Subject: Teaching robot car, 1,000 kits a year

We run robotics workshops in technical schools. We own the cars, lend them out and pay for every repair. We need a small two-wheel-drive robot car, supplied as a kit that our instructors build with hand tools and a soldering iron. We expect to take 1,000 a year.

One car must serve four lessons: following a 15 mm black line, avoiding obstacles, seeking light, and driving from a phone over Bluetooth. It should detect a wall 1 m away, straight ahead and up to 80 degrees to either side, without turning the car. Our lessons are written for the Arduino Uno R3, so please build around that board.

It runs on smooth floors at 0.5 m/s or more, climbs a 5 degree ramp, and turns round in a lane 350 mm wide. With its wiring it must fit our storage boxes, 230 x 155 x 130 mm inside, and weigh no more than 550 g ready to run.

We already charge 9.6 V, 0.23 Ah NiMH blocks in the 9 V size (6LR61). A charge must last 40 minutes of driving, and batteries must change without tools. A battery clipped on backwards mustn't destroy anything. One switch must stop everything.

Pupils pick the car up by any rigid part that sticks out, so each of those must carry its weight. Broken pieces should be replaceable singly. It should look like a racing car.

We aim to pay US$40 a kit without batteries. I assume you have the usual workshop of a teaching-kit maker (printers, a router, a laser, a small mill and lathe), with moulders, sheet-metal shops, foundries, board houses and electronics importers to call on.

**Design reasoning**

Coordinates: x across, y rearward from the caster, z up from the underside of the base plate.

**1. What the lessons ask of the car**

- I size everything for the 550 g limit, which is 5.4 N.
- On the 5 degree ramp the car needs 5.4 x sin 5° = 0.47 N, plus about 3% rolling drag (0.16 N). That is 0.63 N in all.
- The handling case is the whole 5.4 N hanging from the nose, a wing tip, a fin, the head or a wheel.
- The price rules out large moulds for 1,000 kits. It favours flat sheet, stock modules and few special pieces.

**2. Turning in a 350 mm lane**

A steered front axle would look more like a racing car. At this 131 mm wheelbase and 30 degrees of lock, the rear axle's centre runs on a radius of 131 / tan 30° = 227 mm, so the car needs well over 450 mm. Two separately driven rear wheels and a ball caster let it turn about the middle of the axle. The nose, 144.5 mm ahead of that point, sweeps a circle of about 290 mm.

**3. Motors under the plate, controller in the open**

- The motors hang under the base plate. On top of it, they would leave the plate's underside 13 mm above the floor at the axle, too low for a 17.5 mm battery. Hung below, they leave 26 mm.
- The caster is 20 mm high, so the car stands 2.6 degrees nose down.
- One long upper deck would be simpler, but the controller's plugs reach z 28.1 and the deck's underside is at z 29, so the leads couldn't bend. I split it into a front deck for the sensors and a rear wing for the motor driver. The controller lies open between them, with its USB socket facing left, ahead of the wheel.
- Seven 26 mm nylon pillars carry both decks.

**4. Plates that can be replaced singly**

- The base, decks, fins, servo clamp and ranger bracket are 3 mm acrylic, laser-cut. There is no tooling, and a broken piece is cut again from the same file.
- Aluminium of the same thickness would raise the sheet parts from about 100 g to 100 x 2.7 / 1.19 = 227 g, and the car past 550 g.
- Holes are 3.4 mm for M3 and 2.4 mm for M2.
- The base plate's curved bumper leads the swinging head by 9 mm, or about 6 mm once the car stands nose down, so a wall meets the plate first.
- The swept wing and two fins give the racing-car look. The wing also carries the driver and the power switch.

**5. Drive: torque, grip and wheels**

- Each wheel needs 0.63 / 2 x 21 mm = 6.6 N·mm on the ramp. A 50:1 N20 gear motor is rated at 20 N·mm and stalls at 40. For long running I count on only 10.
- At 300 rpm a 42 mm tyre gives 0.66 m/s unloaded.
- The driven wheels carry about two thirds of the weight, 3.6 N, so the ramp needs a friction of only 0.18.
- Each wheel's 1.8 N acts 11.5 mm outside the gearbox, which bends the 3 mm shaft with 21 N·mm, about 10 MPa. Whether the gearbox's plain bushes last under it isn't shown; the permitted side load has to be asked of the motor's maker.
- Brackets and hubs are injection-moulded in ABS, because small crush ribs can then take up the play on gearbox and shaft. Tyres are compression-moulded natural rubber. These are small tools, each used for 2,000 pieces a year.

**6. Seeing the line**

- Two reflective sensors look down at x ±9.7, which puts their centres 2.2 mm outside each edge of a 15 mm line.
- Soldered close under their boards, the lenses would be about 20 mm above the floor. Lead spacers 12 mm long bring them to 8.5 mm.
- The line, obstacle and light boards share one outline, trimmer and header, which saves design work and spares. Their tracks and resistors are still to be designed, and the model has neither. To be worked out are the infrared LEDs' series resistors, each trimmer's place in its circuit and the tracks on 14 x 32 mm. Until then these boards sense nothing, so line following and light seeking are missed.

**7. Looking sideways without turning**

- Three fixed ultrasonic rangers would need three more controller pins than one ranger on a servo. Only D8 is free beside the USB serial pair, so one ranger pans 90 degrees each way.
- The head weighs about 16 g and takes roughly 1 N·mm to swing briskly. The 9 g servo gives 50 steadily.
- The ranger sees one direction at a time, so two infrared obstacle boards always watch ahead. Two photoresistor boards, 66 mm apart, compare the light. Neither pair works until its circuit is designed; until then only the ranger sees obstacles, one direction at a time.

**8. Forty minutes from small batteries**

- One block would feed about 0.5 A: 0.23 / 0.5 = 28 minutes. Two blocks at 0.25 A each give 55 minutes, or about 50 at so fast a discharge.
- One supplies the motor driver and, through a 5 V converter, the servo. The other supplies the controller, radio and sensors, so motor starts don't disturb the logic.
- At a brief 1.5 A peak, a half-spent block of 1.5 ohm drops 2.3 V; with the fuse and leads, about 7.1 V is left. The regulators need 6.5 V. That margin is under a tenth and estimated, and after 40 minutes the block is four-fifths spent: its voltage then has to be measured before release.
- A two-pole toggle in the wing cuts both batteries. Each red lead has a resettable fuse, and the controller's lead also has a diode. A reversed drive battery is shorted by the driver's diodes and trips its fuse.
- Each battery has its own releasable tie. The lower one lies between two end stops, the upper one between a wing pillar and a low stop. The model still has the stops cemented in slots of the base plate, so a broken one would cost a new plate; hot-melt, from which it could be prised out, isn't in the model yet.

**9. Bought parts**

The L298N driver module gives 2 A a channel against 0.4 A at motor stall. A board of our own would cost more at this volume. The Uno, converter, HC-06 radio, HC-SR04 ranger, servo, caster, motors and switch are also stock items and can be replaced locally.

**10. Leads**

- Jumper leads with 2.54 mm plugs connect the modules. Spiral wrap gathers them in an arch from the head and in runs along both sides.
- Motor leads pass through 7 mm holes in the base.
- A peg blocks one way of the controller's power socket, and the plug has no pin there, so it can't go in turned or shifted.

**Making**

- Laser: all acrylic pieces.
- Injection moulding: brackets and hubs. Rubber moulding: tyres.
- Board house and soldering: six sensor boards.

**Assembly**

1. Fix the battery stops in the base's slots (cement in the model, to become hot-melt).
2. Fit the tyres to the hubs, press the wheels on and bolt the motors below.
3. Add the caster, line boards, controller, converter and radio.
4. Build the front deck with its servo and sensors, and screw it on from below.
5. Build the wing with its switch, fins and driver, and screw it on from below.
6. Plug in the leads and tie in the batteries.
7. Centre the servo, then fit the horn and head.
8. Wind on the wrap and set the trimmers.

For service, the head comes off with two screws. Each deck is unscrewed from below once its leads are unplugged. The wing's switch has soldered leads, so it is taken out of its hole first.

**Check against the brief**

| Target | Verdict |
|---|---|
| Box 230 x 155 x 130 mm | Met: about 208 x 138 x 116 mm with leads |
| 550 g | Met on estimate: 440 g, perhaps 475 g with all wiring |
| 0.5 m/s | Met by calculation: about 0.6 m/s on the level |
| 5 degree ramp | Met: 6.6 N·mm needed, 10 available continuously |
| 350 mm lane | Met: about 290 mm |
| 15 mm line | Missed until the line boards' tracks and resistors are designed; spacing suits it; sensing at 8.5 mm to be tested |
| Wall at 1 m, 80 degrees each way | Pan met at 90 degrees; range to be tested |
| Avoiding obstacles | With the ranger alone, to be tested; infrared boards missed until their circuit is designed |
| Light seeking, Bluetooth | Light seeking missed until the light boards' circuit is designed; Bluetooth provided for Android phones, but iPhones can't open the HC-06's serial link and would need a Bluetooth Low Energy module in its place: question to the buyer, which phones? Both to be tested |
| Uno R3 | Met |
| Hand tools and soldering iron | Met for screws, press fits and solder; hot-melt also needs a glue gun, to be asked of the buyer |
| 40 minutes | About 50 minutes calculated; to be tested |
| Battery change without tools | Met: releasable ties |
| Reversed battery | Protected by fuses and diodes; to be tested |
| One switch | Met on batteries: cuts both. Missed while a USB cable is plugged in: it still powers the controller, radio and sensors, and the model has nothing that cuts it. Question to the buyer, to be settled before release: is it enough that the motors and the servo stop while that cable is in? |
| Lifting by any rigid part | Base and decks met by calculation, about 15 MPa with the car held level by its head, or 45 if a hole's edge triples it, against about 70 at which acrylic breaks; fins' feet, motor brackets, wheel press fit, servo clamp and output, heat sink's solder pins, ranger bracket's cement and ranger's hot-melt to be tested |
| Single replacement | Met for bolted pieces. Missed for the battery stops until hot-melt replaces their cement, and for the ranger bracket, whose two cemented pieces are replaced as one: question to the buyer, will that do, or must they be screwed together? The stops' hold against a pull on the battery clips to be tested before release |
| Racing-car look | Met by bumper, wing and fins |
| US$40 | Not costed, so every part has to be priced before release; served by flat sheet, stock modules and the shared sensor board outline |

Weak spots still open:

- The tyres stand about 4 mm outside the bumper's tips and can catch a door frame; the tips must reach past x 69 to prevent it.
- The lower battery's tie clears the floor by only about 6 mm.
- The nose-down stance aims the ranger at the floor about 2 m ahead; if floor echoes spoil the 1 m test, its bracket must tilt back.
- Sensor plugs aren't keyed, nor is the ranger's, which reverses its supply if turned; keys must be added.
- The line boards' trimmers lie under the front deck and need an offset screwdriver.
- The cable arch is no handle: pulling on it unplugs leads.
- Acrylic is brittle, so wall impacts need a test.

design.py (build123d, millimetres) builds the pieces and their assembly, and ends with product, the parts list, where each made piece names the folder of its shop programs. Its other words: bodies: what moves as one, the first standing still; joins: how the copies of a body hold; joints: a tree, each at 0 in the pose drawn; holds_by: the pair that keeps a setting, or hand, or load; rolls: how it runs on the floor; cables: drawn only; order: each copy with the way it comes from, and how far; show: about six seconds of the product at work; along: threaded on before the wire is fixed; in_place: wound, tied or threaded where it sits; yearly: how many are made in a year; spec: the ratings, loads, sizes and flows of such a product; drives: what moves each axis. Part 1 of 3:

FILE: design.py
"""A two-wheel teaching car with a panning ultrasonic ranger and six optical sensors."""

import math

from build123d import *

# Chassis coordinates: x to the car's left, y rearward from the caster, z up from the base plate's underside.

# Acrylic sheet and its fasteners
SHEET = 3
M3_HOLE, M2_HOLE = 3.2, 2.2  # in boards and mouldings
M3_CUT, M2_CUT = 3.4, 2.4  # in the laser-cut sheet
TAB_PLAY, SHEET_PLAY = 0.3, 0.5  # along a tab, and across the sheet's thickness
PAN_HEADS = {3: (5.6, 2.4), 2: (4, 1.6)}  # ISO 7045: across, high
NUTS = {3: (5.5, 2.4), 2: (4, 1.6)}  # ISO 4032: across flats, high
LOCK_NUTS = {3: (5.2, 4), 2: (3.8, 2.2)}  # ISO 10511: across the collar, high; under the plates
SPACER_D, SPACER_H = 6, 3  # threaded, so that each board carries its own screws and spacers
PCB = 1.6
PITCH, PIN, CONTACT = 2.54, 0.64, 0.6  # pin headers, and the sprung contacts that grip them

# Base plate
BASE_HALF = 48.5
NOSE_Y, NOSE_R, NOSE_HALF = -13.5, 62, 24
BUMPER_HALF, BUMPER_Y = 66.2, 22.5
WAIST_Y, TAIL_HALF, TAIL_Y = 148, 28, 177
LINE_WINDOW = (7.5, 12)
LEAD_HOLE, LEAD_HOLE_AT = 7, (30, 116)  # passes each motor's leads with their single pins on

# Pillars and decks
PILLAR_H, PILLAR_AF, PILLAR_THREAD = 26, 6, 11
DRAFT, SHUT_OFF = 0.5, 3.2  # degrees of lean on moulded walls, and where the mould's halves meet
MOULD_R = 0.5
DECK_Z = SHEET + PILLAR_H
DECK_TOP = DECK_Z + SHEET
DECK_HALF, DECK_FRONT, DECK_BACK, DECK_CORNER = 49.5, 14, 49, (39, 22.5)
FRONT_PILLARS = [(side * 44.5, y) for side in (1, -1) for y in (30, 44)]
TAIL_PILLAR = (0, 169.5)
WING_FRONT, WING_NECK, WING_ROOT = 113.5, 23.5, 138.5
WING_HALF, WING_TIP, WING_BACK = 57.5, (161.5, 186), 174.5
FIN_X, FIN_Y, FIN_L, FIN_H = 52.5, 160, 24, 30
FIN_SHOULDER, FIN_NOTCH, FIN_BULGE, FIN_NECK = 9, (8, 12), (-4.5, 21), (12, 26)  # the front edge, from the wing up
FIN_PEAK, FIN_BACK = (10.5, 14.5), [(16, 20), (20, 11)]
FIN_EYE, FIN_EYE_AT, FIN_TAB, FIN_TAB_AT = (5, 3), (10.5, 18.5), 4, 6.5
FIN_NUT_Z, FIN_SLOT = 5, 10

# Drive: N20 gear motor, 12 x 10 mm with a 3 mm D shaft
AXLE_Y, MOTOR_X = 131, 48
MOTOR_W, MOTOR_H, GEARBOX_L, CAN_L, TAG_APART = 12, 10, 9, 15, 8
SHAFT_D, SHAFT_FLAT, SHAFT_L = 3, 2.5, 10
AXLE_Z = -MOTOR_H / 2
BRACKET_L, BRACKET_WALL, BRACKET_HOLES, BRACKET_SPAN = 12.5, 1.6, 20, 28
BRACKET_PLAY, BRACKET_EAR, BRACKET_EAR_W, BRACKET_FLOOR = 0.2, 3.6, 7.5, 1.8  # the ears seat flat on the base plate
BRACKET_LUG, BRACKET_LEAD_IN = (2.2, 2.9), 0.4  # corner lugs at both ends hold the gearbox either way up, clear of its gears
BRACKET_RIB, BRACKET_RIB_APART, BRACKET_CRUSH = (1.5, 0.8), 6, 0.1  # four ribs in the roof crush on the gearbox's plates
WHEEL_X, TYRE_D, TYRE_W, TYRE_SHOULDER = 50, 42, 19, 4
TYRE_LIP, TYRE_MOUTH, TYRE_STRETCH = 2.5, 25, 1
BLOCKS, GROOVE_W, GROOVE_DEEP, TREAD_RIB = 20, 1.8, 1.2, 0.8
GROOVE_BENDS = [(0.5, 1), (1.2, 4.5)]  # each wall: aside, along; the wave runs out straight, so that the tyre strips from its mould
RIM_D, HUB_WALL, HUB_WEB_Z, HUB_BOSS_D, HUB_BOSS_Z = 29, 1.8, 8.2, 6.6, -1
HUB_RIBS, HUB_RIB, HUB_DRAFT = 6, (1, 3), 0.7
BORE_PLAY, BORE_LEAD_IN, CRUSH, CRUSH_R, CRUSH_ANGLES = 0.1, 0.3, 0.16, 0.3, (25, 155, 230, 310)  # ribs, moulded with the bore, grip the shaft
BEAD_H, BEAD_W = 0.4, 1.2  # keeps the tyre from walking off

# Ball caster
CASTER_H, BALL_D, CASTER_HOLES, CASTER_FLANGE = 20, 16, 40, 1.5
CASTER_RIM_D, CASTER_BLENDS = 30, (6, 1.5)
CASTER_WALL = [(14.5, -CASTER_FLANGE), (13.8, -8.5), (8.5, -16)]  # radius, height: a short collar, then a cone to the lip that holds the ball in
BALL_Z = BALL_D / 2 - CASTER_H

# Pan servo: 9 g micro size
PAN_Y = 22.5
SERVO_L, SERVO_W, SERVO_EARS, SERVO_EAR_T, SERVO_AXIS = 22.8, 12.2, 32.3, 2.5, 6.1
SERVO_UP, SERVO_DOWN, SERVO_COLLAR, SERVO_LEAD_Z = 6.8, 15.9, 4, -12
SPLINE_D, SPLINE_H, SPLINE_TEETH = 4.8, 3, 21
SERVO_Y = PAN_Y - SERVO_AXIS + SERVO_L / 2
SERVO_WINDOW = (SERVO_W + 0.5, SERVO_L + 0.5)
CLAMP_W, CLAMP_L, CLAMP_R, CLAMP_HOLES = 20, 51, 5, 42
CLAMP_SCREWS = [(0, SERVO_Y + way * CLAMP_HOLES / 2) for way in (-1, 1)]
CLAMP_STOP_D, CLAMP_SQUEEZE = 4.8, 0.2
HORN_TOP, HORN_T, HORN_REACH, HORN_SCREWS = 15, 1.5, 16, 14.5  # the foot's screws have nuts under the horn

# Head: HC-SR04 ranger on a clear bracket
HEAD_Z = DECK_TOP + HORN_TOP
EYES, EYE_Z, EYE_D, EYE_L, EYE_PLAY = 26, 20, 16, 12, 0.4
LOBE_R, NOTCH_Z = 12, 17.5
HEAD_W, FOOT_L, FOOT_FINGER = EYES + 2 * LOBE_R, 14, 5
MESH_D, MESH_SUNK, MESH_DEEP = 12.8, 0.5, 4
RANGER_W, RANGER_H, RANGER_RISE = 45, 20, 5.5
RANGER_Y = -3.7  # a driver passes behind the board to the foot's screws, so the head comes off the horn in one piece
CRYSTAL = (10, 3.8, 3.5)  # HC-49S; the ranger's stops against the bracket
HEAD_FRONT = RANGER_Y - CRYSTAL[2] - SHEET

# Optical modules: origin in the middle of the front edge, on the underside
MODULE_W, MODULE_L, MODULE_HOLE_Y, MODULE_HEADER_Y = 14, 32, 24, 30
TRIMMER_AT, TRIMMER_SIZE = (-3, 14.5), (6.8, 7, 4.9)
TRIMMER_PINS = [(0, -PITCH), (PITCH, 0), (0, PITCH)]
HEADER_PINS = [(k * PITCH, MODULE_HEADER_Y) for k in (-1, 0, 1)]
PIN_RISE, PLUG_L, PLUG_Y = 3.8, 12, 32.3
LAMP_X, LAMP_Y, LAMP_PINS = 3.3, 3, [(-PITCH / 2, 0), (PITCH / 2, 0)]
CELL_Y, CELL_PINS = 2.5, [(-1.7, 0), (1.7, 0)]
REFLEX_Y, REFLEX_PINS = 3.2, [(x, y) for x in (-2.75, 2.75) for y in (-PITCH / 2, PITCH / 2)]
REFLEX_DROP, REFLEX_SPACER_D = 12, 4  # two lead spacers set the lenses 8.5 above the floor
LEAD_DRILL, HEADER_DRILL = 0.8, 1
OBSTACLE_X, LIGHT_X, MODULE_Y = 18, 33, 12
LINE_X, LINE_Y = 6.5, 21.5  # their trimmers lie under the deck, and are set from the front with an offset screwdriver

# Motor driver: the stock L298N module, 43 mm square; origin in the middle of the underside
DRIVER_Y, DRIVER_W, DRIVER_HOLES = 136, 43, 37
TERMINAL_PITCH, TERMINAL_DEEP, TERMINAL_H, TERMINAL_ENTRY, TERMINAL_DRILL = 5, 7.6, 10, 2.6, 1.3
CAGE, CAGE_Z = (3.6, 5, 4.6), 1
MOTOR_TERMINAL_AT, POWER_TERMINAL_AT, LOGIC_HEADER_AT = (17.5, -8), (-7.9, -17.5), (7.5, -18.5)
SINK_Y, SINK_W, SINK_DEEP, SINK_H, SINK_BASE, SINK_FIN, SINK_CHEEK = 9, 23, 13, 24, 4, 1.3, 3
SINK_FINS = (2.8, 6.8, 10.85)
SINK_FEET, SINK_PIN = [(side * 6.8, SINK_BASE / 2) for side in (1, -1)], 1.5  # two pins, soldered in the board
BRIDGE_HOLE_Z, BRIDGE_TAB = 17.5, 1.6
BRIDGE_PINS = [((k - 7) * PITCH / 2, SINK_Y - (4.5 if k % 2 else 9.58)) for k in range(15)]  # Multiwatt 15
DRIVER_CAPACITORS, DRIVER_REGULATOR, DRIVER_JUMPER = [(-5.5, -6.5), (7, -12.5)], (7, -4.8), (-9, -12.2)
DRIVER_DIODES = [(side * 16.5, 4 * k - 0.5) for side in (1, -1) for k in range(4)]

# Arduino Uno R3, in its own coordinates
UNO_AT, UNO_L, UNO_W = (49, 108), 68.6, 53.3
UNO_HOLES = [(14, 2.5), (66, 7.6), (66, 35.6), (15.2, 50.8)]  # the last lies too near a socket for a screw head
UNO_ROWS, SOCKET_H = (2.54, 50.8), 8.5
POWER_SOCKET_X, POWER_WAYS = 36.83, ["NC", "IOREF", "RESET", "3V3", "5V", "GND", "BATTERY GND", "VIN"]
POWER_KEY = POWER_WAYS.index("RESET")  # a peg blocks this way and the plug has no pin there, so it can't go in turned or shifted

# Converter, radio and batteries
CONVERTER_AT, CONVERTER_SIZE, CONVERTER_HOLES, CONVERTER_PAD = (-35, 80), (21, 43), [(7.5, -15), (-7.5, 15)], (8.5, 19.5)
RADIO_AT, RADIO_SIZE, RADIO_TAPE, TAPE_T = (6, 44), (37, 16), (25, 12), 1
SERVO_PLUG_AT = (29, 78, 21)
BATTERY_W, BATTERY_T, BATTERY_R, BATTERY_CASE, BATTERY_L = 26.5, 17.5, 2.2, 46.2, 51.7  # IEC 6LR61 size, with its clip
SNAPS, CLIP_LEAD_Z = [(6.35, 5.8), (-6.35, 8.6)], 49.2  # 6LR61: place and size of the plus stud and the minus socket
UPPER_BAY = (-18.5, 121.3, 151.5)  # x, y of the foot, y of the tie: behind a wing pillar, with a straight way out at the rear
LOWER_BAY = (0, 90.5, 111)  # under the base plate, between the motors
TIE_W, TIE_T, TIE_SLOT = 3.6, 1.2, (3, 5)  # one tie for each battery
STOP_W, STOP_TAB, STOP_PLAY = 16, (10, 2.8), 0.3  # end stops, cemented in slots of the base plate
STOP_H, LOW_STOP_H = 6, 2  # the low one lies under the upper battery's clip and takes its pull
FUSE_SIZE, FUSE_LEADS, DIODE_SIZE = (12, 8, 3.5), 5.1, (9, 3.5)  # sleeved in the red leads
FUSE_AT, FUSE_PITCH, FUSE_TAPE = (-18, 165), 8.5, (12, 17)  # both fuses lie on foam tape under the tail
DIODE_AT, DIODE_TAPE = (-37.5, 138.5), (5, 9)  # on foam tape beside the upper battery

# Power switch: miniature toggle, two poles, in the right wing; its lever is pushed forward to stop
SWITCH_AT, SWITCH_HOLE, SWITCH_KEY = (-41, 164), 6.2, (0.35, 0.8)
SWITCH_L, SWITCH_W, SWITCH_H, SWITCH_COVER = 13.2, 12.2, 9.7, 0.6
SWITCH_D, SWITCH_BUSH, SWITCH_NUT, SWITCH_NUT_H = 6, 9, 8, 2
SWITCH_PIVOT, SWITCH_LEVER, SWITCH_TIP, SWITCH_THROW = 6.9, 10.5, 3, 25
SWITCH_TX, SWITCH_TY = [-4.7, 0, 4.7], [-2.4, 2.4]
SWITCH_TERM_T, SWITCH_TERM_W, SWITCH_TERM_L = 0.8, 2, 4.2

# Wires and spiral wrap
WIRE_D, WRAP_WALL, WRAP_PITCH, WRAP_GAP = 1.3, 0.5, 10, 0.5
ARCH = [(1, 40, 89.5), (3, 53, 84.5), (7, 65.5, 79), (11, 76.5, 72), (15, 83.5, 63), (17, 85, 54), (16.5, 82, 46), (12.5, 77, 38.5)]
LEFT_RISER = [(58.5, 24.5, 14.5), (57.5, 29, 20), (57, 36, 25.5), (56, 42, 30.5), (54.5, 48, 34.5), (53, 54.5, 35.5)]  # it meets the run in a Y, where the deck's leads join
LEFT_RUN = [(50.5, 58.5, 35), (53, 80, 30), (54, 97, 27), (54, 113, 22.5)]
RIGHT_RISER = [(-58, 27, 14), (-58, 37, 16.5), (-55, 50, 23), (-50, 60, 29)]
RIGHT_RUN = [(-41, 73, 33.5), (-35, 82, 33), (-29, 90, 32), (-23, 97, 31)]
THIN_WRAP, THICK_WRAP = 7.5, 9.5

# The wheels reach further below the base plate than the caster, so the car stands nose down.
RAKE = math.degrees(math.asin((TYRE_D - BALL_D) / 2 / math.hypot(AXLE_Y, AXLE_Z - BALL_Z)) - math.atan2(AXLE_Z - BALL_Z, AXLE_Y))
STANCE = Pos(0, 0, BALL_D / 2) * Rot(RAKE, 0, 0) * Pos(0, 0, -BALL_Z)

UP = (Align.CENTER, Align.CENTER, Align.MIN)
DOWN = (Align.CENTER, Align.CENTER, Align.MAX)
SIDES = (1, -1)


def row(count, pitch=PITCH):
    """Places along x, centred on the origin."""
    return [((k - (count - 1) / 2) * pitch, 0) for k in range(count)]


def shifted(places, x, y):
    return [(u + x, v + y) for u, v in places]


# Screw places, in chassis coordinates
CASTER_SCREWS = row(2, CASTER_HOLES)
BRACKET_X = MOTOR_X - GEARBOX_L / 2
BRACKET_SCREWS = [(side * BRACKET_X, AXLE_Y + way * BRACKET_HOLES / 2) for side in SIDES for way in SIDES]
DRIVER_SCREWS = [(side * DRIVER_HOLES / 2, DRIVER_Y + way * DRIVER_HOLES / 2) for way in (-1, 1) for side in SIDES]
PILLARS = [*FRONT_PILLARS, *DRIVER_SCREWS[:2], TAIL_PILLAR]
UNO_SCREWS = [(UNO_AT[0] - x, UNO_AT[1] - y) for x, y in UNO_HOLES[:3]]
LINE_SCREWS = [(side * (LINE_X + MODULE_HOLE_Y), LINE_Y) for side in SIDES]
BASE_BOARD_SCREWS = [*LINE_SCREWS, *UNO_SCREWS, *shifted(CONVERTER_HOLES, *CONVERTER_AT)]
DECK_BOARD_SCREWS = [(side * x, MODULE_Y + MODULE_HOLE_Y) for x in (OBSTACLE_X, LIGHT_X) for side in SIDES]
FIN_SCREWS = [(side * FIN_X, FIN_Y + FIN_L / 2) for side in SIDES]
LOW_STOP_AT = (UPPER_BAY[0], UPPER_BAY[1] + BATTERY_CASE + STOP_PLAY + SHEET / 2)
STOPS_AT = [(LOWER_BAY[0], LOWER_BAY[1] + BATTERY_L / 2 + way * (BATTERY_L / 2 + STOP_PLAY + SHEET / 2)) for way in (-1, 1)]


# Laser-cut acrylic

def make_base_plate():
    nose = (NOSE_HALF, NOSE_Y + NOSE_R - math.sqrt(NOSE_R**2 - NOSE_HALF**2))
    with BuildPart() as plate:
        with BuildSketch() as shape:
            with BuildLine():
                middle = RadiusArc((0, NOSE_Y), nose, -NOSE_R)
                TangentArc(nose, (BUMPER_HALF, BUMPER_Y), tangent=middle % 1)
                Polyline((BUMPER_HALF, BUMPER_Y), (BASE_HALF, BUMPER_Y), (BASE_HALF, WAIST_Y), (TAIL_HALF, TAIL_Y), (0, TAIL_Y), (0, NOSE_Y))
            make_face()
            fillet(shape.vertices().sort_by(Axis.X)[-1], 1)
            fillet(shape.vertices().filter_by(lambda v: v.Y >= WAIST_Y and v.X > 0), 8)
            fillet(shape.vertices().sort_by_distance((BASE_HALF, BUMPER_Y))[0], 1.5)
            mirror(about=Plane.YZ)
            with Locations(CASTER_SCREWS + PILLARS + BASE_BOARD_SCREWS):
                Circle(M3_CUT / 2, mode=Mode.SUBTRACT)
            with Locations(BRACKET_SCREWS):
                Circle(M2_CUT / 2, mode=Mode.SUBTRACT)
            with Locations([(side * LEAD_HOLE_AT[0], LEAD_HOLE_AT[1]) for side in SIDES]):
                Circle(LEAD_HOLE / 2, mode=Mode.SUBTRACT)
            with Locations([(side * (LINE_X + REFLEX_Y), LINE_Y) for side in SIDES]):
                RectangleRounded(*LINE_WINDOW, 1, mode=Mode.SUBTRACT)
            with Locations([(x + side * (BATTERY_W + TIE_T) / 2, y) for side in SIDES for x, _, y in (UPPER_BAY, LOWER_BAY)]):
                RectangleRounded(*TIE_SLOT, 1, mode=Mode.SUBTRACT)
            with Locations([LOW_STOP_AT, *STOPS_AT]):
                Rectangle(STOP_TAB[0] + TAB_PLAY, SHEET + TAB_PLAY, mode=Mode.SUBTRACT)
        extrude(amount=SHEET)
    return plate.part


def battery_stop(high):
    """Drawn flat: y rises from the base plate's face, on which its shoulders seat."""
    with BuildPart() as stop:
        with BuildSketch() as shape:
            Rectangle(STOP_W, high, align=(Align.CENTER, Align.MIN))
            fillet(shape.vertices().group_by(Axis.Y)[-1], 1)
            Rectangle(*STOP_TAB, align=(Align.CENTER, Align.MAX))
            chamfer(shape.vertices().group_by(Axis.Y)[0], 0.5)
        extrude(amount=SHEET)
    return stop.part


def make_battery_stop():
    return battery_stop(STOP_H)


def make_low_battery_stop():
    return battery_stop(LOW_STOP_H)


def make_front_deck():
    with BuildPart() as deck:
        with BuildSketch() as shape:
            half = [(DECK_CORNER[0], DECK_FRONT), (DECK_HALF, DECK_CORNER[1]), (DECK_HALF, DECK_BACK)]
            Polygon(*half, *[(-x, y) for x, y in reversed(half)], align=None)
            fillet(shape.vertices().group_by(Axis.Y)[0], 8)
            fillet(shape.vertices().filter_by(lambda v: abs(v.X) > DECK_HALF - 0.1), 1.5)
            with Locations((0, SERVO_Y)):
                RectangleRounded(CLAMP_W, CLAMP_L, CLAMP_R)  # tongues under the servo's clamp
                RectangleRounded(*SERVO_WINDOW, 0.5, mode=Mode.SUBTRACT)
            with Locations((0, PAN_Y - SERVO_AXIS)):
                RectangleRounded(5, 4.5, 1, mode=Mode.SUBTRACT)  # lets the servo's lead through
            with Locations(FRONT_PILLARS + DECK_BOARD_SCREWS + CLAMP_SCREWS):
                Circle(M3_CUT / 2, mode=Mode.SUBTRACT)
        extrude(amount=SHEET)
    return deck.part


def make_servo_clamp():
    with BuildPart() as clamp:
        with BuildSketch():
            RectangleRounded(CLAMP_W, CLAMP_L, CLAMP_R)
            RectangleRounded(*SERVO_WINDOW, 0.5, mode=Mode.SUBTRACT)
            with GridLocations(0, CLAMP_HOLES, 1, 2):
                Circle(M3_CUT / 2, mode=Mode.SUBTRACT)
        extrude(amount=SHEET)
    return clamp.part


def make_wing_deck():
    with BuildPart() as wing:
        with BuildSketch() as shape:
            with BuildLine():
                Polyline((-WING_HALF, WING_TIP[1]), (-WING_HALF, WING_TIP[0]), (-WING_NECK, WING_ROOT), (-WING_NECK, WING_FRONT),
                         (WING_NECK, WING_FRONT), (WING_NECK, WING_ROOT), (WING_HALF, WING_TIP[0]), (WING_HALF, WING_TIP[1]))
                ThreePointArc((WING_HALF, WING_TIP[1]), (0, WING_BACK), (-WING_HALF, WING_TIP[1]))
            make_face()
            fillet(shape.vertices().group_by(Axis.Y)[0], 3)
            fillet(shape.vertices().filter_by(lambda v: abs(v.Y - WING_ROOT) < 0.1), 6)
            fillet(shape.vertices().filter_by(lambda v: abs(v.X) > WING_HALF - 0.1), 1)
            with Locations(DRIVER_SCREWS + FIN_SCREWS + [TAIL_PILLAR]):
                Circle(M3_CUT / 2, mode=Mode.SUBTRACT)
            with Locations(FIN_SCREWS):
                with GridLocations(0, 2 * FIN_TAB_AT, 1, 2):
                    Rectangle(SHEET + SHEET_PLAY, FIN_TAB + TAB_PLAY, mode=Mode.SUBTRACT)
            with Locations(SWITCH_AT):
                Circle(SWITCH_HOLE / 2, mode=Mode.SUBTRACT)
            with Locations((SWITCH_AT[0], SWITCH_AT[1] + SWITCH_HOLE / 2 - SWITCH_KEY[0])):
                Rectangle(SWITCH_KEY[1], SHEET, align=(Align.CENTER, Align.MIN))  # keys the switch's bush
        extrude(amount=SHEET)
    return wing.part


def make_fin():
    """Drawn flat: x runs rearward along the wing, y rises from it."""
    with BuildPart() as fin:
        with BuildSketch() as shape:
            Polygon((0, 0), (FIN_L, 0), (FIN_L, FIN_SHOULDER), *reversed(FIN_BACK), (FIN_PEAK[1], FIN_H), (FIN_PEAK[0], FIN_H),
                    FIN_NECK, FIN_BULGE, FIN_NOTCH, (0, FIN_SHOULDER), align=None)
            for corners, radius in (([(x, FIN_H) for x in FIN_PEAK], 1), ([FIN_NOTCH, FIN_NECK], 1.5),
                                    ([FIN_BULGE, (0, FIN_SHOULDER), (FIN_L, FIN_SHOULDER), FIN_BACK[1]], 3.5), ([FIN_BACK[0]], 20)):
                fillet([shape.vertices().sort_by_distance(corner)[0] for corner in corners], radius)
            with Locations(FIN_EYE_AT):
                SlotOverall(*FIN_EYE, rotation=90, mode=Mode.SUBTRACT)
            with Locations((FIN_L / 2, 0)):
                with GridLocations(2 * FIN_TAB_AT, 0, 2, 1):
                    Rectangle(FIN_TAB, SHEET, align=(Align.CENTER, Align.MAX))
                Rectangle(M3_CUT, FIN_SLOT, align=(Align.CENTER, Align.MIN), mode=Mode.SUBTRACT)
            with Locations((FIN_L / 2, FIN_NUT_Z)):
                Rectangle(NUTS[3][0] + TAB_PLAY, NUTS[3][1] + TAB_PLAY, align=(Align.CENTER, Align.MIN), mode=Mode.SUBTRACT)
        extrude(amount=SHEET)
    return fin.part


def make_ranger_plate():
    """Drawn flat: y rises from the horn's top."""
    gap = EYES - 2 * LOBE_R
    with BuildPart() as plate:
        with BuildSketch():
            Rectangle(HEAD_W, EYE_Z, align=(Align.CENTER, Align.MIN))
            with Locations(shifted(row(2, EYES), 0, EYE_Z)):
                Circle(LOBE_R)
                Circle((EYE_D + EYE_PLAY) / 2, mode=Mode.SUBTRACT)
            with Locations((0, EYE_Z)):
                SlotOverall(2 * (EYE_Z - NOTCH_Z), gap, rotation=90, mode=Mode.SUBTRACT)
            with Locations(row(2, HEAD_W)):
                Rectangle(2 * FOOT_FINGER + TAB_PLAY, SHEET, align=(Align.CENTER, Align.MIN), mode=Mode.SUBTRACT)  # leaves a tongue between the foot's fingers
        extrude(amount=SHEET)
    return plate.part


def make_ranger_foot():
    with BuildPart() as foot:
        with BuildSketch() as shape:
            with Locations((0, HEAD_FRONT + SHEET)):
                Rectangle(HEAD_W, FOOT_L, align=(Align.CENTER, Align.MIN))
            fillet(shape.vertices().group_by(Axis.Y)[-1], 1)
            with Locations(shifted(row(2, HEAD_W - FOOT_FINGER), 0, HEAD_FRONT)):
                Rectangle(FOOT_FINGER, SHEET, align=(Align.CENTER, Align.MIN))
            Circle(2.25, mode=Mode.SUBTRACT)  # for the head of the horn's screw
            with Locations(row(2, HORN_SCREWS)):
                Circle(M2_CUT / 2, mode=Mode.SUBTRACT)
        extrude(amount=SHEET)
    return foot.part


# Mouldings

def make_bracket_blank():
    """The bracket's outside: z = 0 is the ears' face on the base plate, x runs along the motor."""
    high, wide = MOTOR_H + BRACKET_PLAY + BRACKET_WALL, MOTOR_W + BRACKET_PLAY + 2 * BRACKET_WALL
    with BuildPart() as blank:
        with BuildSketch():
            Rectangle(BRACKET_L, wide)
        extrude(amount=high, taper=DRAFT)
        with BuildSketch(Plane.XZ):
            Trapezoid(BRACKET_L, high, 90 - SHUT_OFF, align=(Align.CENTER, Align.MIN))
        extrude(amount=wide, both=True, mode=Mode.INTERSECT)
        fillet(blank.faces().sort_by(Axis.Z)[-1].edges().filter_by(Axis.X), BRACKET_WALL + MOULD_R)
        fillet([edge for k in (0, -1) for edge in blank.faces().sort_by(Axis.X)[k].edges() if edge.center().Z > 1], MOULD_R)
        with BuildSketch():
            SlotOverall(BRACKET_SPAN, BRACKET_EAR_W, rotation=90)
        extrude(amount=BRACKET_EAR, taper=2 * DRAFT)
        fillet(blank.edges().filter_by(Axis.X).filter_by_position(Axis.Z, BRACKET_EAR - 0.1, BRACKET_EAR + 0.1), MOULD_R)
    return blank.part


def make_bracket_pocket():
    """Room for the N20's 12 x 10 x 9 gearbox; its round can passes between the lugs."""
    deep, half, end = MOTOR_H + BRACKET_PLAY, (MOTOR_W + BRACKET_PLAY) / 2, (GEARBOX_L + BRACKET_PLAY) / 2
    roof, rib = half - deep * math.tan(math.radians(DRAFT)), BRACKET_PLAY + BRACKET_CRUSH
    with BuildPart() as pocket:
        with BuildSketch(Plane.YZ) as section:
            wall = [(half + BRACKET_LEAD_IN, 0), (half, BRACKET_LEAD_IN), (roof, deep)]
            Polygon(*wall, *[(-y, z) for y, z in reversed(wall)], align=None)
            fillet(section.vertices().group_by(Axis.Y)[-1], BRACKET_PLAY)
        extrude(amount=BRACKET_L, both=True)
        with BuildSketch(Plane.YZ.offset(end)):
            Polygon((roof - BRACKET_LUG[0], deep), (roof + BRACKET_LUG[0], deep - 2 * BRACKET_LUG[1]), (roof + BRACKET_LUG[0], deep), align=None)
            mirror(about=Plane.YZ)
        lugs = extrude(amount=BRACKET_L, mode=Mode.SUBTRACT)
        mirror(lugs, about=Plane.YZ, mode=Mode.SUBTRACT)
        with BuildSketch(Plane.YZ.offset(end)):
            with Locations(shifted(row(2, BRACKET_RIB_APART), 0, deep)):
                Polygon((-BRACKET_RIB[1] / 2, 0), (0, -rib), (BRACKET_RIB[1] / 2, 0), align=None)
        ribs = extrude(amount=-BRACKET_RIB[0], mode=Mode.SUBTRACT)
        mirror(ribs, about=Plane.YZ, mode=Mode.SUBTRACT)
    return pocket.part


def make_motor_bracket():
    with BuildPart() as bracket:
        add(make_bracket_blank())
        add(make_bracket_pocket(), mode=Mode.SUBTRACT)
        with BuildSketch(Plane.XY.offset(BRACKET_FLOOR)):
            with GridLocations(0, BRACKET_HOLES, 1, 2):
                RegularPolygon(NUTS[2][0] / 2 + 0.1, 6, major_radius=False)  # traps for the M2 nuts
        extrude(amount=BRACKET_EAR, taper=-DRAFT, mode=Mode.SUBTRACT)
        with GridLocations(0, BRACKET_HOLES, 1, 2):
            Cylinder(M2_HOLE / 2, BRACKET_FLOOR, align=UP, mode=Mode.SUBTRACT)
    return bracket.part


def shaft_section(under):
    """The N20's 3 mm D shaft, less this much across."""
    with BuildSketch() as section:
        Circle((SHAFT_D - under) / 2)
        with Locations((0, SHAFT_FLAT - (SHAFT_D + under) / 2)):
            Rectangle(SHAFT_D, SHAFT_D, align=(Align.CENTER, Align.MIN), mode=Mode.SUBTRACT)
    return section.sketch


def hub_bore():
    """The D bore: four crush ribs on its round side centre the shaft and press it against the flat."""
    with BuildSketch() as section:
        Circle((SHAFT_D + BORE_PLAY) / 2)
        with Locations((0, SHAFT_FLAT - SHAFT_D / 2)):
            Rectangle(SHAFT_D, SHAFT_D, align=(Align.CENTER, Align.MIN), mode=Mode.SUBTRACT)
        with Locations([Vector((SHAFT_D - CRUSH) / 2 + CRUSH_R, 0).rotate(Axis.Z, angle) for angle in CRUSH_ANGLES]):
            Circle(CRUSH_R, mode=Mode.SUBTRACT)
    return section.sketch


def make_hub_blank():
    """z runs outward from the wheel's inner face. The boss stops against the end of the shaft's flat."""
    wide, rim, slope = TYRE_W - TYRE_LIP, RIM_D / 2, math.tan(math.radians(HUB_DRAFT))
    low, high, boss = HUB_WEB_Z - HUB_WALL / 2, HUB_WEB_Z + HUB_WALL / 2, HUB_BOSS_D / 2
    lean = HUB_WEB_Z * slope
    with BuildPart() as hub:
        with BuildSketch(Plane.XZ) as section:
            Polygon((0, HUB_BOSS_Z), (boss - 2 * lean, HUB_BOSS_Z), (boss, low), (rim - HUB_WALL, low), (rim - HUB_WALL + 2 * lean, 0), (rim - lean, 0),
                    (rim, HUB_WEB_Z - BEAD_W / 2), (rim + BEAD_H, HUB_WEB_Z - BEAD_W / 4), (rim + BEAD_H, HUB_WEB_Z + BEAD_W / 4), (rim, HUB_WEB_Z + BEAD_W / 2),
                    (rim - lean, wide), (rim - HUB_WALL + 2 * lean, wide), (rim - HUB_WALL, high), (boss, high), (boss - lean, high + HUB_RIB[1]),
                    (2 + lean, high + HUB_RIB[1]), (2, high), (0, high), align=None)
            fillet([section.vertices().sort_by_distance((r, z))[0] for r in (boss, rim - HUB_WALL) for z in (low, high)], MOULD_R)
        revolve(axis=Axis.Z)
        with BuildSketch(Plane.XY.offset(high)):
            with PolarLocations((rim + boss - HUB_WALL) / 2, HUB_RIBS):
                Rectangle(rim - HUB_WALL - boss + 0.8, HUB_RIB[0])
        extrude(amount=HUB_RIB[1] - 0.5, taper=2 * DRAFT)
        with BuildSketch(Plane.XY.offset(HUB_BOSS_Z)):
            add(shaft_section(-2 * BORE_LEAD_IN))
        extrude(amount=2 * BORE_LEAD_IN, taper=45, mode=Mode.SUBTRACT)
    return hub.part


def make_hub():
    with BuildPart() as hub:
        add(make_hub_blank())
        extrude(hub_bore(), amount=TYRE_W, both=True, mode=Mode.SUBTRACT)
    return hub.part


def make_tread_grooves():
    """Wavy grooves across the tread, broken by a thin rib round its middle."""
    outer, middle, rib = TYRE_D / 2, TYRE_W / 2, (TYRE_W + TREAD_RIB) / 2
    with BuildPart() as groove:
        with BuildSketch(Plane.YZ.offset(outer - GROOVE_DEEP)):
            with BuildLine():
                bends = [TangentArc((y, rib + along), (y - aside, rib), tangent=(0, -1)) for y, (aside, along) in zip((0, GROOVE_W), GROOVE_BENDS)]
                Polyline(bends[0] @ 0, (0, TYRE_W), (GROOVE_W, TYRE_W), bends[1] @ 0)
                Line(bends[0] @ 1, bends[1] @ 1)
            make_face()
        extrude(amount=2 * GROOVE_DEEP, dir=(1, 0, 0))
    with BuildPart() as grooves:
        with PolarLocations(0, BLOCKS):
            add([groove.part, groove.part.rotate(Axis((0, 0, middle), (1, 0, 0)), 180)])
    return grooves.part


def make_tyre():
    outer, bore, seat = TYRE_D / 2, (RIM_D - TYRE_STRETCH) / 2, TYRE_W - TYRE_LIP
    with BuildPart() as tyre:
        with BuildSketch(Plane.XZ) as section:
            Polygon((bore, 0), (outer, 0), (outer, TYRE_W), (TYRE_MOUTH / 2, TYRE_W), (TYRE_MOUTH / 2, seat), (bore, seat),
                    (bore, HUB_WEB_Z + BEAD_W / 2), (bore + BEAD_H, HUB_WEB_Z + BEAD_W / 4), (bore + BEAD_H, HUB_WEB_Z - BEAD_W / 4), (bore, HUB_WEB_Z - BEAD_W / 2), align=None)
            fillet(section.vertices().group_by(Axis.X)[-1], TYRE_SHOULDER)
            fillet([section.vertices().sort_by_distance(corner)[0] for corner in ((TYRE_MOUTH / 2, TYRE_W), (bore, 0))], 0.8)
        revolve(axis=Axis.Z)
        add(make_tread_grooves(), mode=Mode.SUBTRACT)
    return tyre.part


# Circuit boards of the optical modules

def sensor_board(leads, drill=LEAD_DRILL):
    with BuildPart() as board:
        with BuildSketch():
            RectangleRounded(MODULE_W, MODULE_L, 0.5, align=(Align.CENTER, Align.MIN))
            with Locations((0, MODULE_HOLE_Y)):
                Circle(M3_HOLE / 2, mode=Mode.SUBTRACT)
            with Locations(HEADER_PINS):
                Circle(HEADER_DRILL / 2, mode=Mode.SUBTRACT)
            with Locations(shifted(TRIMMER_PINS, *TRIMMER_AT)):
                Circle(LEAD_DRILL / 2, mode=Mode.SUBTRACT)
            with Locations(leads):
                Circle(drill / 2, mode=Mode.SUBTRACT)
        extrude(amount=PCB)
    return board.part


def make_line_board():
    return sensor_board(shifted(REFLEX_PINS, 0, REFLEX_Y), HEADER_DRILL)


def make_obstacle_board():
    return sensor_board(shifted(LAMP_PINS, LAMP_X, LAMP_Y) + shifted(LAMP_PINS, -LAMP_X, LAMP_Y))


def make_light_board():
    return sensor_board(shifted(CELL_PINS, 0, CELL_Y))


# Bought: fasteners

def make_screw(d, length):
    across, high = PAN_HEADS[d]
    with BuildPart() as screw:
        Cylinder(across / 2, high, align=UP)
        fillet(screw.edges().sort_by(Axis.Z)[-1], high * 0.6)
        Cylinder(d / 2, length, align=DOWN)
        chamfer(screw.edges().sort_by(Axis.Z)[0], d * 0.12)
        with Locations((0, 0, high)):
            with PolarLocations(0, 2, angular_range=180):
                Box(across * 0.52, d * 0.2, high * 0.55, align=DOWN, mode=Mode.SUBTRACT)
    return screw.part


def make_nut(d):
    flats, high = NUTS[d]
    with BuildPart() as nut:
        Cylinder(flats * 0.58, high, align=UP)
        chamfer(nut.edges().filter_by(GeomType.CIRCLE), flats * 0.07)
        with BuildSketch():
            RegularPolygon(flats / 2, 6, major_radius=False)
            Circle(d / 2, mode=Mode.SUBTRACT)
        extrude(amount=high, mode=Mode.INTERSECT)
    return nut.part


def make_lock_nut(d):
    across, high = LOCK_NUTS[d]
    with BuildPart() as nut:
        add(make_nut(d))
        with Locations((0, 0, NUTS[d][1])):
            Cylinder(across / 2, high - NUTS[d][1], align=UP)
        fillet(nut.edges().sort_by(Axis.Z)[-1], 0.3)
        Hole(d / 2)
    return nut.part


def make_spacer(d, height, bore):
    with BuildPart() as spacer:
        Cylinder(d / 2, height, align=UP)
        Hole(bore / 2)
    return spacer.part


def make_pillar():
    with BuildPart() as pillar:
        Cylinder(PILLAR_AF * 0.58, PILLAR_H, align=UP)
        chamfer(pillar.edges().filter_by(GeomType.CIRCLE), PILLAR_AF * 0.07)
        with BuildSketch():
            RegularPolygon(PILLAR_AF / 2, 6, major_radius=False, rotation=30)
        extrude(amount=PILLAR_H, mode=Mode.INTERSECT)
        with Locations((0, 0, 0), (0, 0, PILLAR_H - PILLAR_THREAD)):
            Cylinder(1.5, PILLAR_THREAD, align=UP, mode=Mode.SUBTRACT)  # M3
    return pillar.part


# Bought: gear motor, caster and servo

def make_motor_gearbox():
    """The gearbox's front lies on z = 0, the shaft points to +z."""
    with BuildPart() as gearbox:
        Box(MOTOR_W, MOTOR_H, 1.5, align=DOWN)
        with Locations((0, 0, 1 - GEARBOX_L)):
            Box(MOTOR_W, MOTOR_H, 1, align=DOWN)
        fillet(gearbox.edges().filter_by(Axis.Z), 0.6)
        with Locations([(side * (MOTOR_W / 2 - 1.1), side * (1.1 - MOTOR_H / 2), -0.5) for side in SIDES]):
            Cylinder(1, GEARBOX_L - 1, align=DOWN)  # posts
        with Locations((-1.8, -1.8, 1 - GEARBOX_L)):
            Cylinder(2.9, 3, align=UP)  # the middle gears
        Cylinder(2, 0.8, align=UP)  # output bush
        Cylinder(SHAFT_D / 2 + 0.03, 4, mode=Mode.SUBTRACT)
    return gearbox.part


def make_motor_can():
    end = -GEARBOX_L - CAN_L
    with BuildPart() as can:
        with BuildSketch(Plane.XY.offset(-GEARBOX_L)):
            Circle(MOTOR_W / 2)
            Rectangle(MOTOR_W, MOTOR_H, mode=Mode.INTERSECT)
        extrude(amount=-CAN_L)
        with Locations((0, 0, end)):
            Cylinder(2.5, 1, align=DOWN)  # rear bush
            with Locations(row(2, TAG_APART)):
                Box(0.4, 1.8, 3, align=DOWN)  # solder tags
    return can.part


def make_motor_shaft():
    with BuildPart() as shaft:
        with BuildSketch(Plane.XY.offset(-4.5)):
            Circle(3.3)
            with PolarLocations(3.5, 22):
                Rectangle(0.9, 0.5)  # teeth of the last gear
        extrude(amount=2.8)
        with Locations((0, 0, SHAFT_L)):
            Cylinder(SHAFT_D / 2, SHAFT_L + 2, align=DOWN)
        with Locations((0, SHAFT_FLAT - SHAFT_D / 2, 1)):
            Box(SHAFT_D, SHAFT_D, SHAFT_L, align=(Align.CENTER, Align.MIN, Align.MIN), mode=Mode.SUBTRACT)
    return shaft.part


def make_caster_shell():
    with BuildPart() as caster:
        with BuildSketch() as flange:
            Circle(CASTER_RIM_D / 2)
            with Locations(CASTER_SCREWS):
                Circle(4.5)
            make_hull(flange.edges())
            with Locations(CASTER_SCREWS):
                Circle(1.8, mode=Mode.SUBTRACT)
        extrude(amount=-CASTER_FLANGE)
        with BuildSketch(Plane.XZ) as section:
            Polygon((0, -CASTER_FLANGE), (0, CASTER_WALL[-1][1]), *reversed(CASTER_WALL), align=None)
            for corner, radius in zip(CASTER_WALL[1:], CASTER_BLENDS):
                fillet(section.vertices().sort_by_distance(corner)[0], radius)
        revolve(axis=Axis.Z)
        with Locations((0, 0, BALL_Z)):
            Sphere(BALL_D / 2 + 0.05, mode=Mode.SUBTRACT)
    return caster.part


def make_caster_ball():
    with BuildPart() as ball:
        Sphere(BALL_D / 2)
    return ball.part


def make_servo_case():
    """The ears' underside lies on z = 0; the output is the z axis, the lead leaves at -y."""
    middle = SERVO_Y - PAN_Y
    with BuildPart() as case:
        with BuildSketch(Plane.XY.offset(-SERVO_DOWN)):
            with Locations((0, middle)):
                RectangleRounded(SERVO_W, SERVO_L, 0.6)
        extrude(amount=SERVO_UP + SERVO_DOWN)
        with BuildSketch(Plane.XY.offset(3.6), Plane.XY.offset(-10.2)):  # seams of lid and floor
            with Locations((0, middle)):
                Rectangle(SERVO_W + 1, SERVO_L + 1)
                Rectangle(SERVO_W - 0.5, SERVO_L - 0.5, mode=Mode.SUBTRACT)
        extrude(amount=0.25, mode=Mode.SUBTRACT)
        with BuildSketch():
            with Locations((0, middle)):
                RectangleRounded(SERVO_W, SERVO_EARS, 1)
                with GridLocations(0, 27.8, 1, 2):
                    Circle(1, mode=Mode.SUBTRACT)
                with GridLocations(0, SERVO_EARS, 1, 2):
                    Rectangle(1.1, 4, mode=Mode.SUBTRACT)  # slits into the ears' holes
        extrude(amount=SERVO_EAR_T)
        with Locations((0, middle, -SERVO_DOWN)):  # the four screws of the case, sunk in its floor
            with GridLocations(SERVO_W - 3.4, SERVO_L - 3.4, 2, 2):
                Cylinder(1.25, 1.2, align=UP, mode=Mode.SUBTRACT)
                with Locations((0, 0, 0.3)):
                    Cylinder(1, 1, align=UP)
                    with PolarLocations(0, 2, angular_range=180):
                        Box(1.3, 0.3, 0.5, align=UP, mode=Mode.SUBTRACT)
        with BuildSketch(Plane.XY.offset(SERVO_UP)):
            Circle(5.8)
            with Locations((0, 6.6)):
                Circle(2.8)
        extrude(amount=SERVO_COLLAR)
        with Locations((0, 0, SERVO_UP + SERVO_COLLAR)):
            Hole(SPLINE_D / 2 + 0.05, 2)
        with Locations((0, -SERVO_AXIS, SERVO_LEAD_Z)):
            Box(4.2, 3, 1.8, mode=Mode.SUBTRACT)
    return case.part


def make_servo_output():
    top = SERVO_UP + SERVO_COLLAR + SPLINE_H
    with BuildPart() as output:
        with Locations((0, 0, top)):
            Cylinder(SPLINE_D / 2, SPLINE_H + 2, align=DOWN)
            with PolarLocations(SPLINE_D / 2, SPLINE_TEETH):
                Box(0.5, 0.3, SPLINE_H - 0.4, align=DOWN, mode=Mode.SUBTRACT)
            Hole(1, SPLINE_H + 1.5)
    return output.part


def make_servo_horn():
    seat = SERVO_UP + SERVO_COLLAR + SPLINE_H
    with BuildPart() as horn:
        with BuildSketch(Plane.XY.offset(HORN_TOP)):
            Polygon((0, -3.4), (HORN_REACH - 2, -2), (HORN_REACH - 2, 2), (0, 3.4), (2 - HORN_REACH, 2), (2 - HORN_REACH, -2), align=None)
            with Locations(row(2, 2 * HORN_REACH - 4)):
                Circle(2)
            with Locations(row(2, HORN_SCREWS)):
                Circle(M2_HOLE / 2, mode=Mode.SUBTRACT)  # drilled out for the foot's screws
            with Locations([(side * x, 0) for side in SIDES for x in (10, 12, 14)]):
                Circle(0.5, mode=Mode.SUBTRACT)
        extrude(amount=-HORN_T)
        with Locations((0, 0, HORN_TOP)):
            Cylinder(3.45, HORN_TOP - seat + SPLINE_H - 0.5, align=DOWN)
            Hole(1.1)
        with Locations((0, 0, seat)):
            Cylinder(SPLINE_D / 2, SPLINE_H, align=DOWN, mode=Mode.SUBTRACT)
            with PolarLocations(SPLINE_D / 2, SPLINE_TEETH):
                Box(0.5, 0.3, SPLINE_H - 0.5, align=DOWN)
    return horn.part


# Bought: ultrasonic ranger. Its board's front lies on z = 0, the cans point to +z, y is up.

def make_ranger_board():
    with BuildPart() as board:
        with BuildSketch():
            RectangleRounded(RANGER_W, RANGER_H, 0.8)
            with GridLocations(RANGER_W - 4, RANGER_H - 3.6, 2, 2):
                Circle(1, mode=Mode.SUBTRACT)
            with Locations(shifted(row(4), 0, RANGER_H / 2 - 1.8)):
                Rectangle(PIN, PIN, mode=Mode.SUBTRACT)
        extrude(amount=-PCB)
    return board.part


def make_ranger_can():
    with BuildPart() as can:
        Cylinder(EYE_D / 2, EYE_L, align=UP)
        fillet(can.edges().sort_by(Axis.Z)[-1], 0.8)
        with Locations((0, 0, EYE_L)):
            Hole(MESH_D / 2, MESH_SUNK + MESH_DEEP)
        with Locations((0, 0, EYE_L - MESH_SUNK - MESH_DEEP)):
            Cone(1, 3.2, MESH_DEEP - 1, align=UP)  # the sounding cone
    return can.part


def make_ranger_mesh():
    """The black gauze with its liner; z = 0 is the gauze's face."""
    with BuildPart() as mesh:
        Cylinder(MESH_D / 2, MESH_DEEP, align=DOWN)
        with Locations((0, 0, -0.2)):
            Cylinder(MESH_D / 2 - 0.3, MESH_DEEP - 0.5, align=DOWN, mode=Mode.SUBTRACT)
            Cylinder(3.3, MESH_DEEP, align=DOWN, mode=Mode.SUBTRACT)
        with Locations([place for place in GridLocations(1, 1, 11, 11) if place.position.length < MESH_D / 2 - 0.8]):
            Box(0.6, 0.6, 0.3, align=DOWN, mode=Mode.SUBTRACT)
    return mesh.part


def make_ranger_header():
    pins = shifted(row(4), 0, RANGER_H / 2 - 1.8)
    with BuildPart() as header:
        with Locations((0, pins[0][1], -PCB)):
            Box(4 * PITCH, PITCH, PITCH, align=DOWN)
        with Locations([(x, y, 1.2) for x, y in pins]):
            Box(PIN, PIN, 1.2 + PCB + RANGER_RISE, align=DOWN)
        with Locations([(x, y - PIN / 2, -PCB - RANGER_RISE) for x, y in pins]):
            Box(PIN, 7.5, PIN, align=(Align.CENTER, Align.MIN, Align.CENTER))
    return header.part


def make_crystal():
    with BuildPart() as crystal:
        with BuildSketch():
            SlotOverall(*CRYSTAL[:2])
        extrude(amount=CRYSTAL[2])
        fillet(crystal.faces().sort_by(Axis.Z)[-1].edges(), 0.5)
    return crystal.part


def make_block(length, width, height):
    """A chip, coil or pad that stands on a module."""
    with BuildPart() as block:
        Box(length, width, height, align=UP)
        chamfer(block.faces().sort_by(Axis.Z)[-1].edges(), 0.2)
    return block.part


# Bought: parts that are soldered to the boards. Each stands on z = 0, the board's top.

def make_trimmer():
    with BuildPart() as trimmer:
        Box(*TRIMMER_SIZE, align=UP)
        fillet(trimmer.edges().filter_by(Axis.Z), 0.3)
        with Locations((0, 0, TRIMMER_SIZE[2])):
            Hole(1.6, 1.5)
        with Locations(shifted(row(2, 3), 0, -TRIMMER_SIZE[1] / 2) + shifted(row(2, 3), 0, TRIMMER_SIZE[1] / 2)):
            Box(0.8, 0.5, TRIMMER_SIZE[2] - 0.8, align=UP, mode=Mode.SUBTRACT)
        with Locations(TRIMMER_PINS):
            Cylinder(0.25, PCB + 1, align=DOWN)
    return trimmer.part


def make_trimmer_rotor():
    with BuildPart() as rotor:
        Cylinder(1.6, 1.5, align=DOWN)
        with PolarLocations(0, 2, angular_range=180):
            Box(2.5, 0.55, 0.8, align=DOWN, mode=Mode.SUBTRACT)
    return rotor.part


def make_header_strip():
    with BuildPart() as strip:
        with Locations(row(3)):
            Box(PITCH, PITCH, PITCH, align=UP)
            Box(PIN, PIN, PITCH, align=UP, mode=Mode.SUBTRACT)
    return strip.part


def make_header_pin():
    with BuildPart() as pin:
        with BuildSketch(Plane.YZ) as side:
            Polygon((-PIN / 2, -PCB - 1.2), (PIN / 2, -PCB - 1.2), (PIN / 2, PIN_RISE - PIN / 2), (8.3, PIN_RISE - PIN / 2),
                    (8.3, PIN_RISE + PIN / 2), (-PIN / 2, PIN_RISE + PIN / 2), align=None)
            fillet(side.vertices().sort_by_distance((-PIN / 2, PIN_RISE + PIN / 2))[0], 0.9)
        extrude(amount=PIN / 2, both=True)
    return pin.part


def bent_leads(places, height, reach):
    """Leads that rise through the board and turn toward -y."""
    with BuildPart() as leads:
        with Locations([(x, 0, height + 0.25) for x, _ in places]):
            Box(0.5, 0.5, height + PCB + 1.25, align=DOWN)
            Box(0.5, reach, 0.5, align=(Align.CENTER, Align.MAX, Align.MAX))
    return leads.part


def make_lamp():
    """The 5 mm case of the infrared lamp and of the phototransistor, lying on the board."""
    with BuildPart() as lamp:
        with BuildSketch(Plane.XZ.offset(1.2)):
            with Locations((0, 2.9)):
                Circle(2.9)
        extrude(amount=1)
        with Locations(Location((0, -2.2, 2.9), (90, 0, 0))):
            Cylinder(2.5, 7.6, align=UP)
        fillet(lamp.edges().sort_by(Axis.Y)[0], 2.4)
        add(bent_leads(LAMP_PINS, 2.9, 1.5))
    return lamp.part


def make_photocell():
    with BuildPart() as cell:
        with BuildSketch(Plane.XZ.offset(CELL_Y + 0.5)):
            with Locations((0, 1.3)):
                Circle(2.6)
                Rectangle(6, 4.5, mode=Mode.INTERSECT)
        extrude(amount=2.2)
        fillet(cell.faces().sort_by(Axis.Y)[0].edges(), 0.3)
        add(bent_leads(CELL_PINS, 1.3, CELL_Y + 1))
    return cell.part


def make_reflex_sensor():
    """TCRT5000L, the long-leaded type. It hangs under the board, lenses down; z = 0 is its case's back."""
    with BuildPart() as sensor:
        Box(10.2, 5.8, 5, align=DOWN)
        Box(1.4, 5.8, 7, align=DOWN)  # baffle
        with Locations([(x, 0, -5) for x, _ in row(2, 5.5)]):
            Sphere(1.5)
        with Locations(REFLEX_PINS):
            Box(0.5, 0.5, REFLEX_DROP + PCB + 1, align=UP)
    return sensor.part


def make_lead_spacer():
    """Slides over one pair of the line sensor's leads."""
    with BuildPart() as spacer:
        Cylinder(REFLEX_SPACER_D / 2, REFLEX_DROP, align=UP)
        with GridLocations(0, PITCH, 1, 2):
            Hole(LEAD_DRILL / 2)
    return spacer.part


# Bought: motor driver module

MOTOR_POLES = [(side * MOTOR_TERMINAL_AT[0], MOTOR_TERMINAL_AT[1] + y) for side in SIDES for y, _ in row(2, TERMINAL_PITCH)]
POWER_POLES = shifted(row(3, TERMINAL_PITCH), *POWER_TERMINAL_AT)
LOGIC_PINS = shifted(row(6), *LOGIC_HEADER_AT)


def make_driver_board():
    with BuildPart() as board:
        with BuildSketch():
            RectangleRounded(DRIVER_W, DRIVER_W, 1)
            with GridLocations(DRIVER_HOLES, DRIVER_HOLES, 2, 2):
                Circle(M3_HOLE / 2, mode=Mode.SUBTRACT)
            with Locations(MOTOR_POLES + POWER_POLES):
                Circle(TERMINAL_DRILL / 2, mode=Mode.SUBTRACT)
            with Locations(LOGIC_PINS + BRIDGE_PINS):
                Circle(HEADER_DRILL / 2, mode=Mode.SUBTRACT)
            with Locations(shifted(SINK_FEET, 0, SINK_Y)):
                Circle(SINK_PIN / 2, mode=Mode.SUBTRACT)
        extrude(amount=PCB)
    return board.part


def make_heat_sink():
    with BuildPart() as sink:
        with BuildSketch() as section:
            Rectangle(SINK_W, SINK_BASE, align=(Align.CENTER, Align.MIN))
            with Locations([(side * x, 0) for side in SIDES for x in SINK_FINS]):
                Rectangle(SINK_FIN, SINK_DEEP, align=(Align.CENTER, Align.MIN))
            with Locations(row(2, 2 * SINK_FINS[-1])):
                Rectangle(SINK_FIN, SINK_CHEEK, align=(Align.CENTER, Align.MAX))  # cheeks beside the chip
            fillet(section.vertices(), 0.5)
        extrude(amount=SINK_H)
        with BuildSketch(Plane.XZ):
            with Locations((0, BRIDGE_HOLE_Z)):
                Circle(1.5)  # M3
        extrude(amount=-SINK_BASE, mode=Mode.SUBTRACT)
        with Locations(SINK_FEET):
            Cylinder(SINK_PIN / 2, PCB + 1.2, align=DOWN)
    return sink.part

def make_terminal_block(poles):
    """The wires enter from -y."""
    half = TERMINAL_DEEP / 2
    with BuildPart() as block:
        with BuildSketch(Plane.YZ):
            Polygon((-half, 0), (half, 0), (half, 7), (half - 1.2, TERMINAL_H), (1.5 - half, TERMINAL_H), (-half, 6), align=None)
        extrude(amount=poles * TERMINAL_PITCH / 2, both=True)
        with Locations(row(poles, TERMINAL_PITCH)):
            Cylinder(0.5, CAGE_Z, align=UP, mode=Mode.SUBTRACT)
            with Locations((0, 0, CAGE_Z)):
                Cylinder(1.7, TERMINAL_H, align=UP, mode=Mode.SUBTRACT)
            with Locations((0, CAGE[1] / 2, CAGE_Z)):
                Box(CAGE[0], TERMINAL_DEEP, CAGE[2], align=(Align.CENTER, Align.MAX, Align.MIN), mode=Mode.SUBTRACT)
    return block.part


def make_terminal_cage():
    floor = TERMINAL_ENTRY - PIN / 2
    with BuildPart() as cage:
        with Locations((0, 0, CAGE_Z)):
            Box(*CAGE, align=UP)
            Cylinder(0.5, CAGE_Z + PCB + 1.2, align=DOWN)
        with Locations((0, 0, floor)):
            Box(2.6, CAGE[1], 1.6, align=UP, mode=Mode.SUBTRACT)
            Cylinder(1.25, CAGE[2], align=UP, mode=Mode.SUBTRACT)  # M2.5
    return cage.part


def make_terminal_screw():
    """Its tip, on z = 0, bears on the plug's pin."""
    with BuildPart() as screw:
        Cylinder(1.25, 4, align=UP)
        with Locations((0, 0, 5.5)):
            Cylinder(1.6, 1.5, align=DOWN)
            Box(3.2, 0.6, 0.8, align=DOWN, mode=Mode.SUBTRACT)
    return screw.part


def make_logic_header():
    with BuildPart() as header:
        Box(6 * PITCH, PITCH, PITCH, align=UP)
        with Locations([(x, y, -PCB - 1.2) for x, y in row(6)]):
            Box(PIN, PIN, 11.3, align=UP)
    return header.part


def make_bridge_chip():
    """L298 in Multiwatt 15, in the driver board's coordinates."""
    back = SINK_Y - BRIDGE_TAB
    with BuildPart() as chip:
        with Locations((0, back, 3.5)):
            Box(20, 3, 10.7, align=(Align.CENTER, Align.MAX, Align.MIN))
        with Locations([(x, y, 2.8) for x, y in BRIDGE_PINS]):
            Box(0.7, 0.5, 2.8 + PCB + 1.2, align=DOWN)
        for x, y in BRIDGE_PINS:
            with Locations((x, y, 2.3)):
                Box(0.7, back - 1.5 - y, 0.5, align=(Align.CENTER, Align.MIN, Align.MIN))
            with Locations((x, back - 1.5, 2.3)):
                Box(0.7, 0.5, 1.2, align=UP)
    return chip.part


def make_bridge_tab():
    with BuildPart() as tab:
        with BuildSketch(Plane.XZ.offset(-SINK_Y)) as shape:
            with Locations((0, 3.5)):
                Rectangle(20, 17.5, align=(Align.CENTER, Align.MIN))
            chamfer(shape.vertices().group_by(Axis.Y)[-1], 1.5)
            with Locations((0, BRIDGE_HOLE_Z)):
                Circle(1.85, mode=Mode.SUBTRACT)
        extrude(amount=BRIDGE_TAB)
    return tab.part


# Bought: controller, converter, radio and batteries

def make_uno_board():
    with BuildPart() as board:
        with BuildSketch():
            Polygon((0, 0), (66, 0), (66, 2.5), (UNO_L, 5.1), (UNO_L, 37.8), (66, 40.4), (66, 51.8), (64.5, UNO_W), (0, UNO_W), align=None)
            with Locations(UNO_HOLES):
                Circle(M3_HOLE / 2, mode=Mode.SUBTRACT)
        extrude(amount=PCB)
    return board.part


def make_socket(ways):
    with BuildPart() as socket:
        Box(ways * PITCH, PITCH, SOCKET_H, align=UP)
        with Locations([(x, y, SOCKET_H) for x, y in row(ways)]):
            Box(CONTACT, CONTACT, 7, align=DOWN, mode=Mode.SUBTRACT)
    return socket.part


def make_key_peg():
    with BuildPart() as peg:
        Box(PIN, PIN, 6, align=DOWN)
    return peg.part


def make_usb_shell():
    """USB type B; its mouth lies on x = 0 and faces -x."""
    with BuildPart() as shell:
        Box(16.3, 12, 11, align=(Align.MIN, Align.CENTER, Align.MIN))
        fillet(shell.edges().filter_by(Axis.X), 0.6)
        with BuildSketch(Plane.YZ) as mouth:
            with Locations((0, 5.8)):
                Rectangle(8.5, 7.8)
            chamfer(mouth.vertices().group_by(Axis.Y)[-1], 1.4)
        extrude(amount=9, mode=Mode.SUBTRACT)
    return shell.part


def make_usb_tongue():
    with BuildPart() as tongue:
        with Locations((0.5, 0, 5.8)):
            Box(8.5, 5.6, 3.2, align=(Align.MIN, Align.CENTER, Align.CENTER))
    return tongue.part


def make_barrel_jack():
    """5.5 x 2.1 mm; its mouth lies on x = 0 and faces -x."""
    with BuildPart() as jack:
        Box(3.5, 9, 11, align=(Align.MIN, Align.CENTER, Align.MIN))
        Box(12.8, 8, 6.5, align=(Align.MIN, Align.CENTER, Align.MIN))
        with Locations(Location((0, 0, 6.5), (0, 90, 0))):
            Cylinder(4, 12.8, align=UP)
            Cylinder(3.15, 9, align=UP, mode=Mode.SUBTRACT)
            with Locations((0, 0, 1.5)):
                Cylinder(1, 8, align=UP)
    return jack.part


def make_capacitor(d, height):
    with BuildPart() as capacitor:
        Cylinder(d / 2, height, align=UP)
        fillet(capacitor.edges().sort_by(Axis.Z)[-1], 0.5)
    return capacitor.part


def make_converter_board():
    with BuildPart() as board:
        with BuildSketch():
            RectangleRounded(*CONVERTER_SIZE, 1)
            with Locations(CONVERTER_HOLES):
                Circle(M3_HOLE / 2, mode=Mode.SUBTRACT)
            with GridLocations(2 * CONVERTER_PAD[0], 2 * CONVERTER_PAD[1], 2, 2):
                Circle(0.8, mode=Mode.SUBTRACT)
        extrude(amount=PCB)
    return board.part


def make_radio():
    """HC-06 on its carrier; the four pins point to -x."""
    end = -RADIO_SIZE[0] / 2
    with BuildPart() as radio:
        Box(*RADIO_SIZE, PCB, align=UP)
        with Locations((4, 0, PCB)):
            Box(27, 13, 0.8, align=UP)
            with Locations((-7, 0), (2, 0)):
                Box(7, 7, 1.8, align=UP)
        with Locations((end + PITCH / 2, 0, PCB)):
            Box(PITCH, 4 * PITCH, PITCH, align=UP)
        with Locations([(end, y, PCB + PITCH / 2) for y, _ in row(4)]):
            Box(6, PIN, PIN, align=(Align.MAX, Align.CENTER, Align.CENTER))
    return radio.part


def make_tape(length, width):
    with BuildPart() as tape:
        Box(length, width, TAPE_T, align=UP)
    return tape.part


def make_battery():
    with BuildPart() as battery:
        with BuildSketch():
            RectangleRounded(BATTERY_W, BATTERY_T, BATTERY_R)
        extrude(amount=BATTERY_CASE)
        for x, d in SNAPS:
            with Locations((x, 0, BATTERY_CASE)):
                Cylinder(d / 2, 2.3, align=UP)
    return battery.part
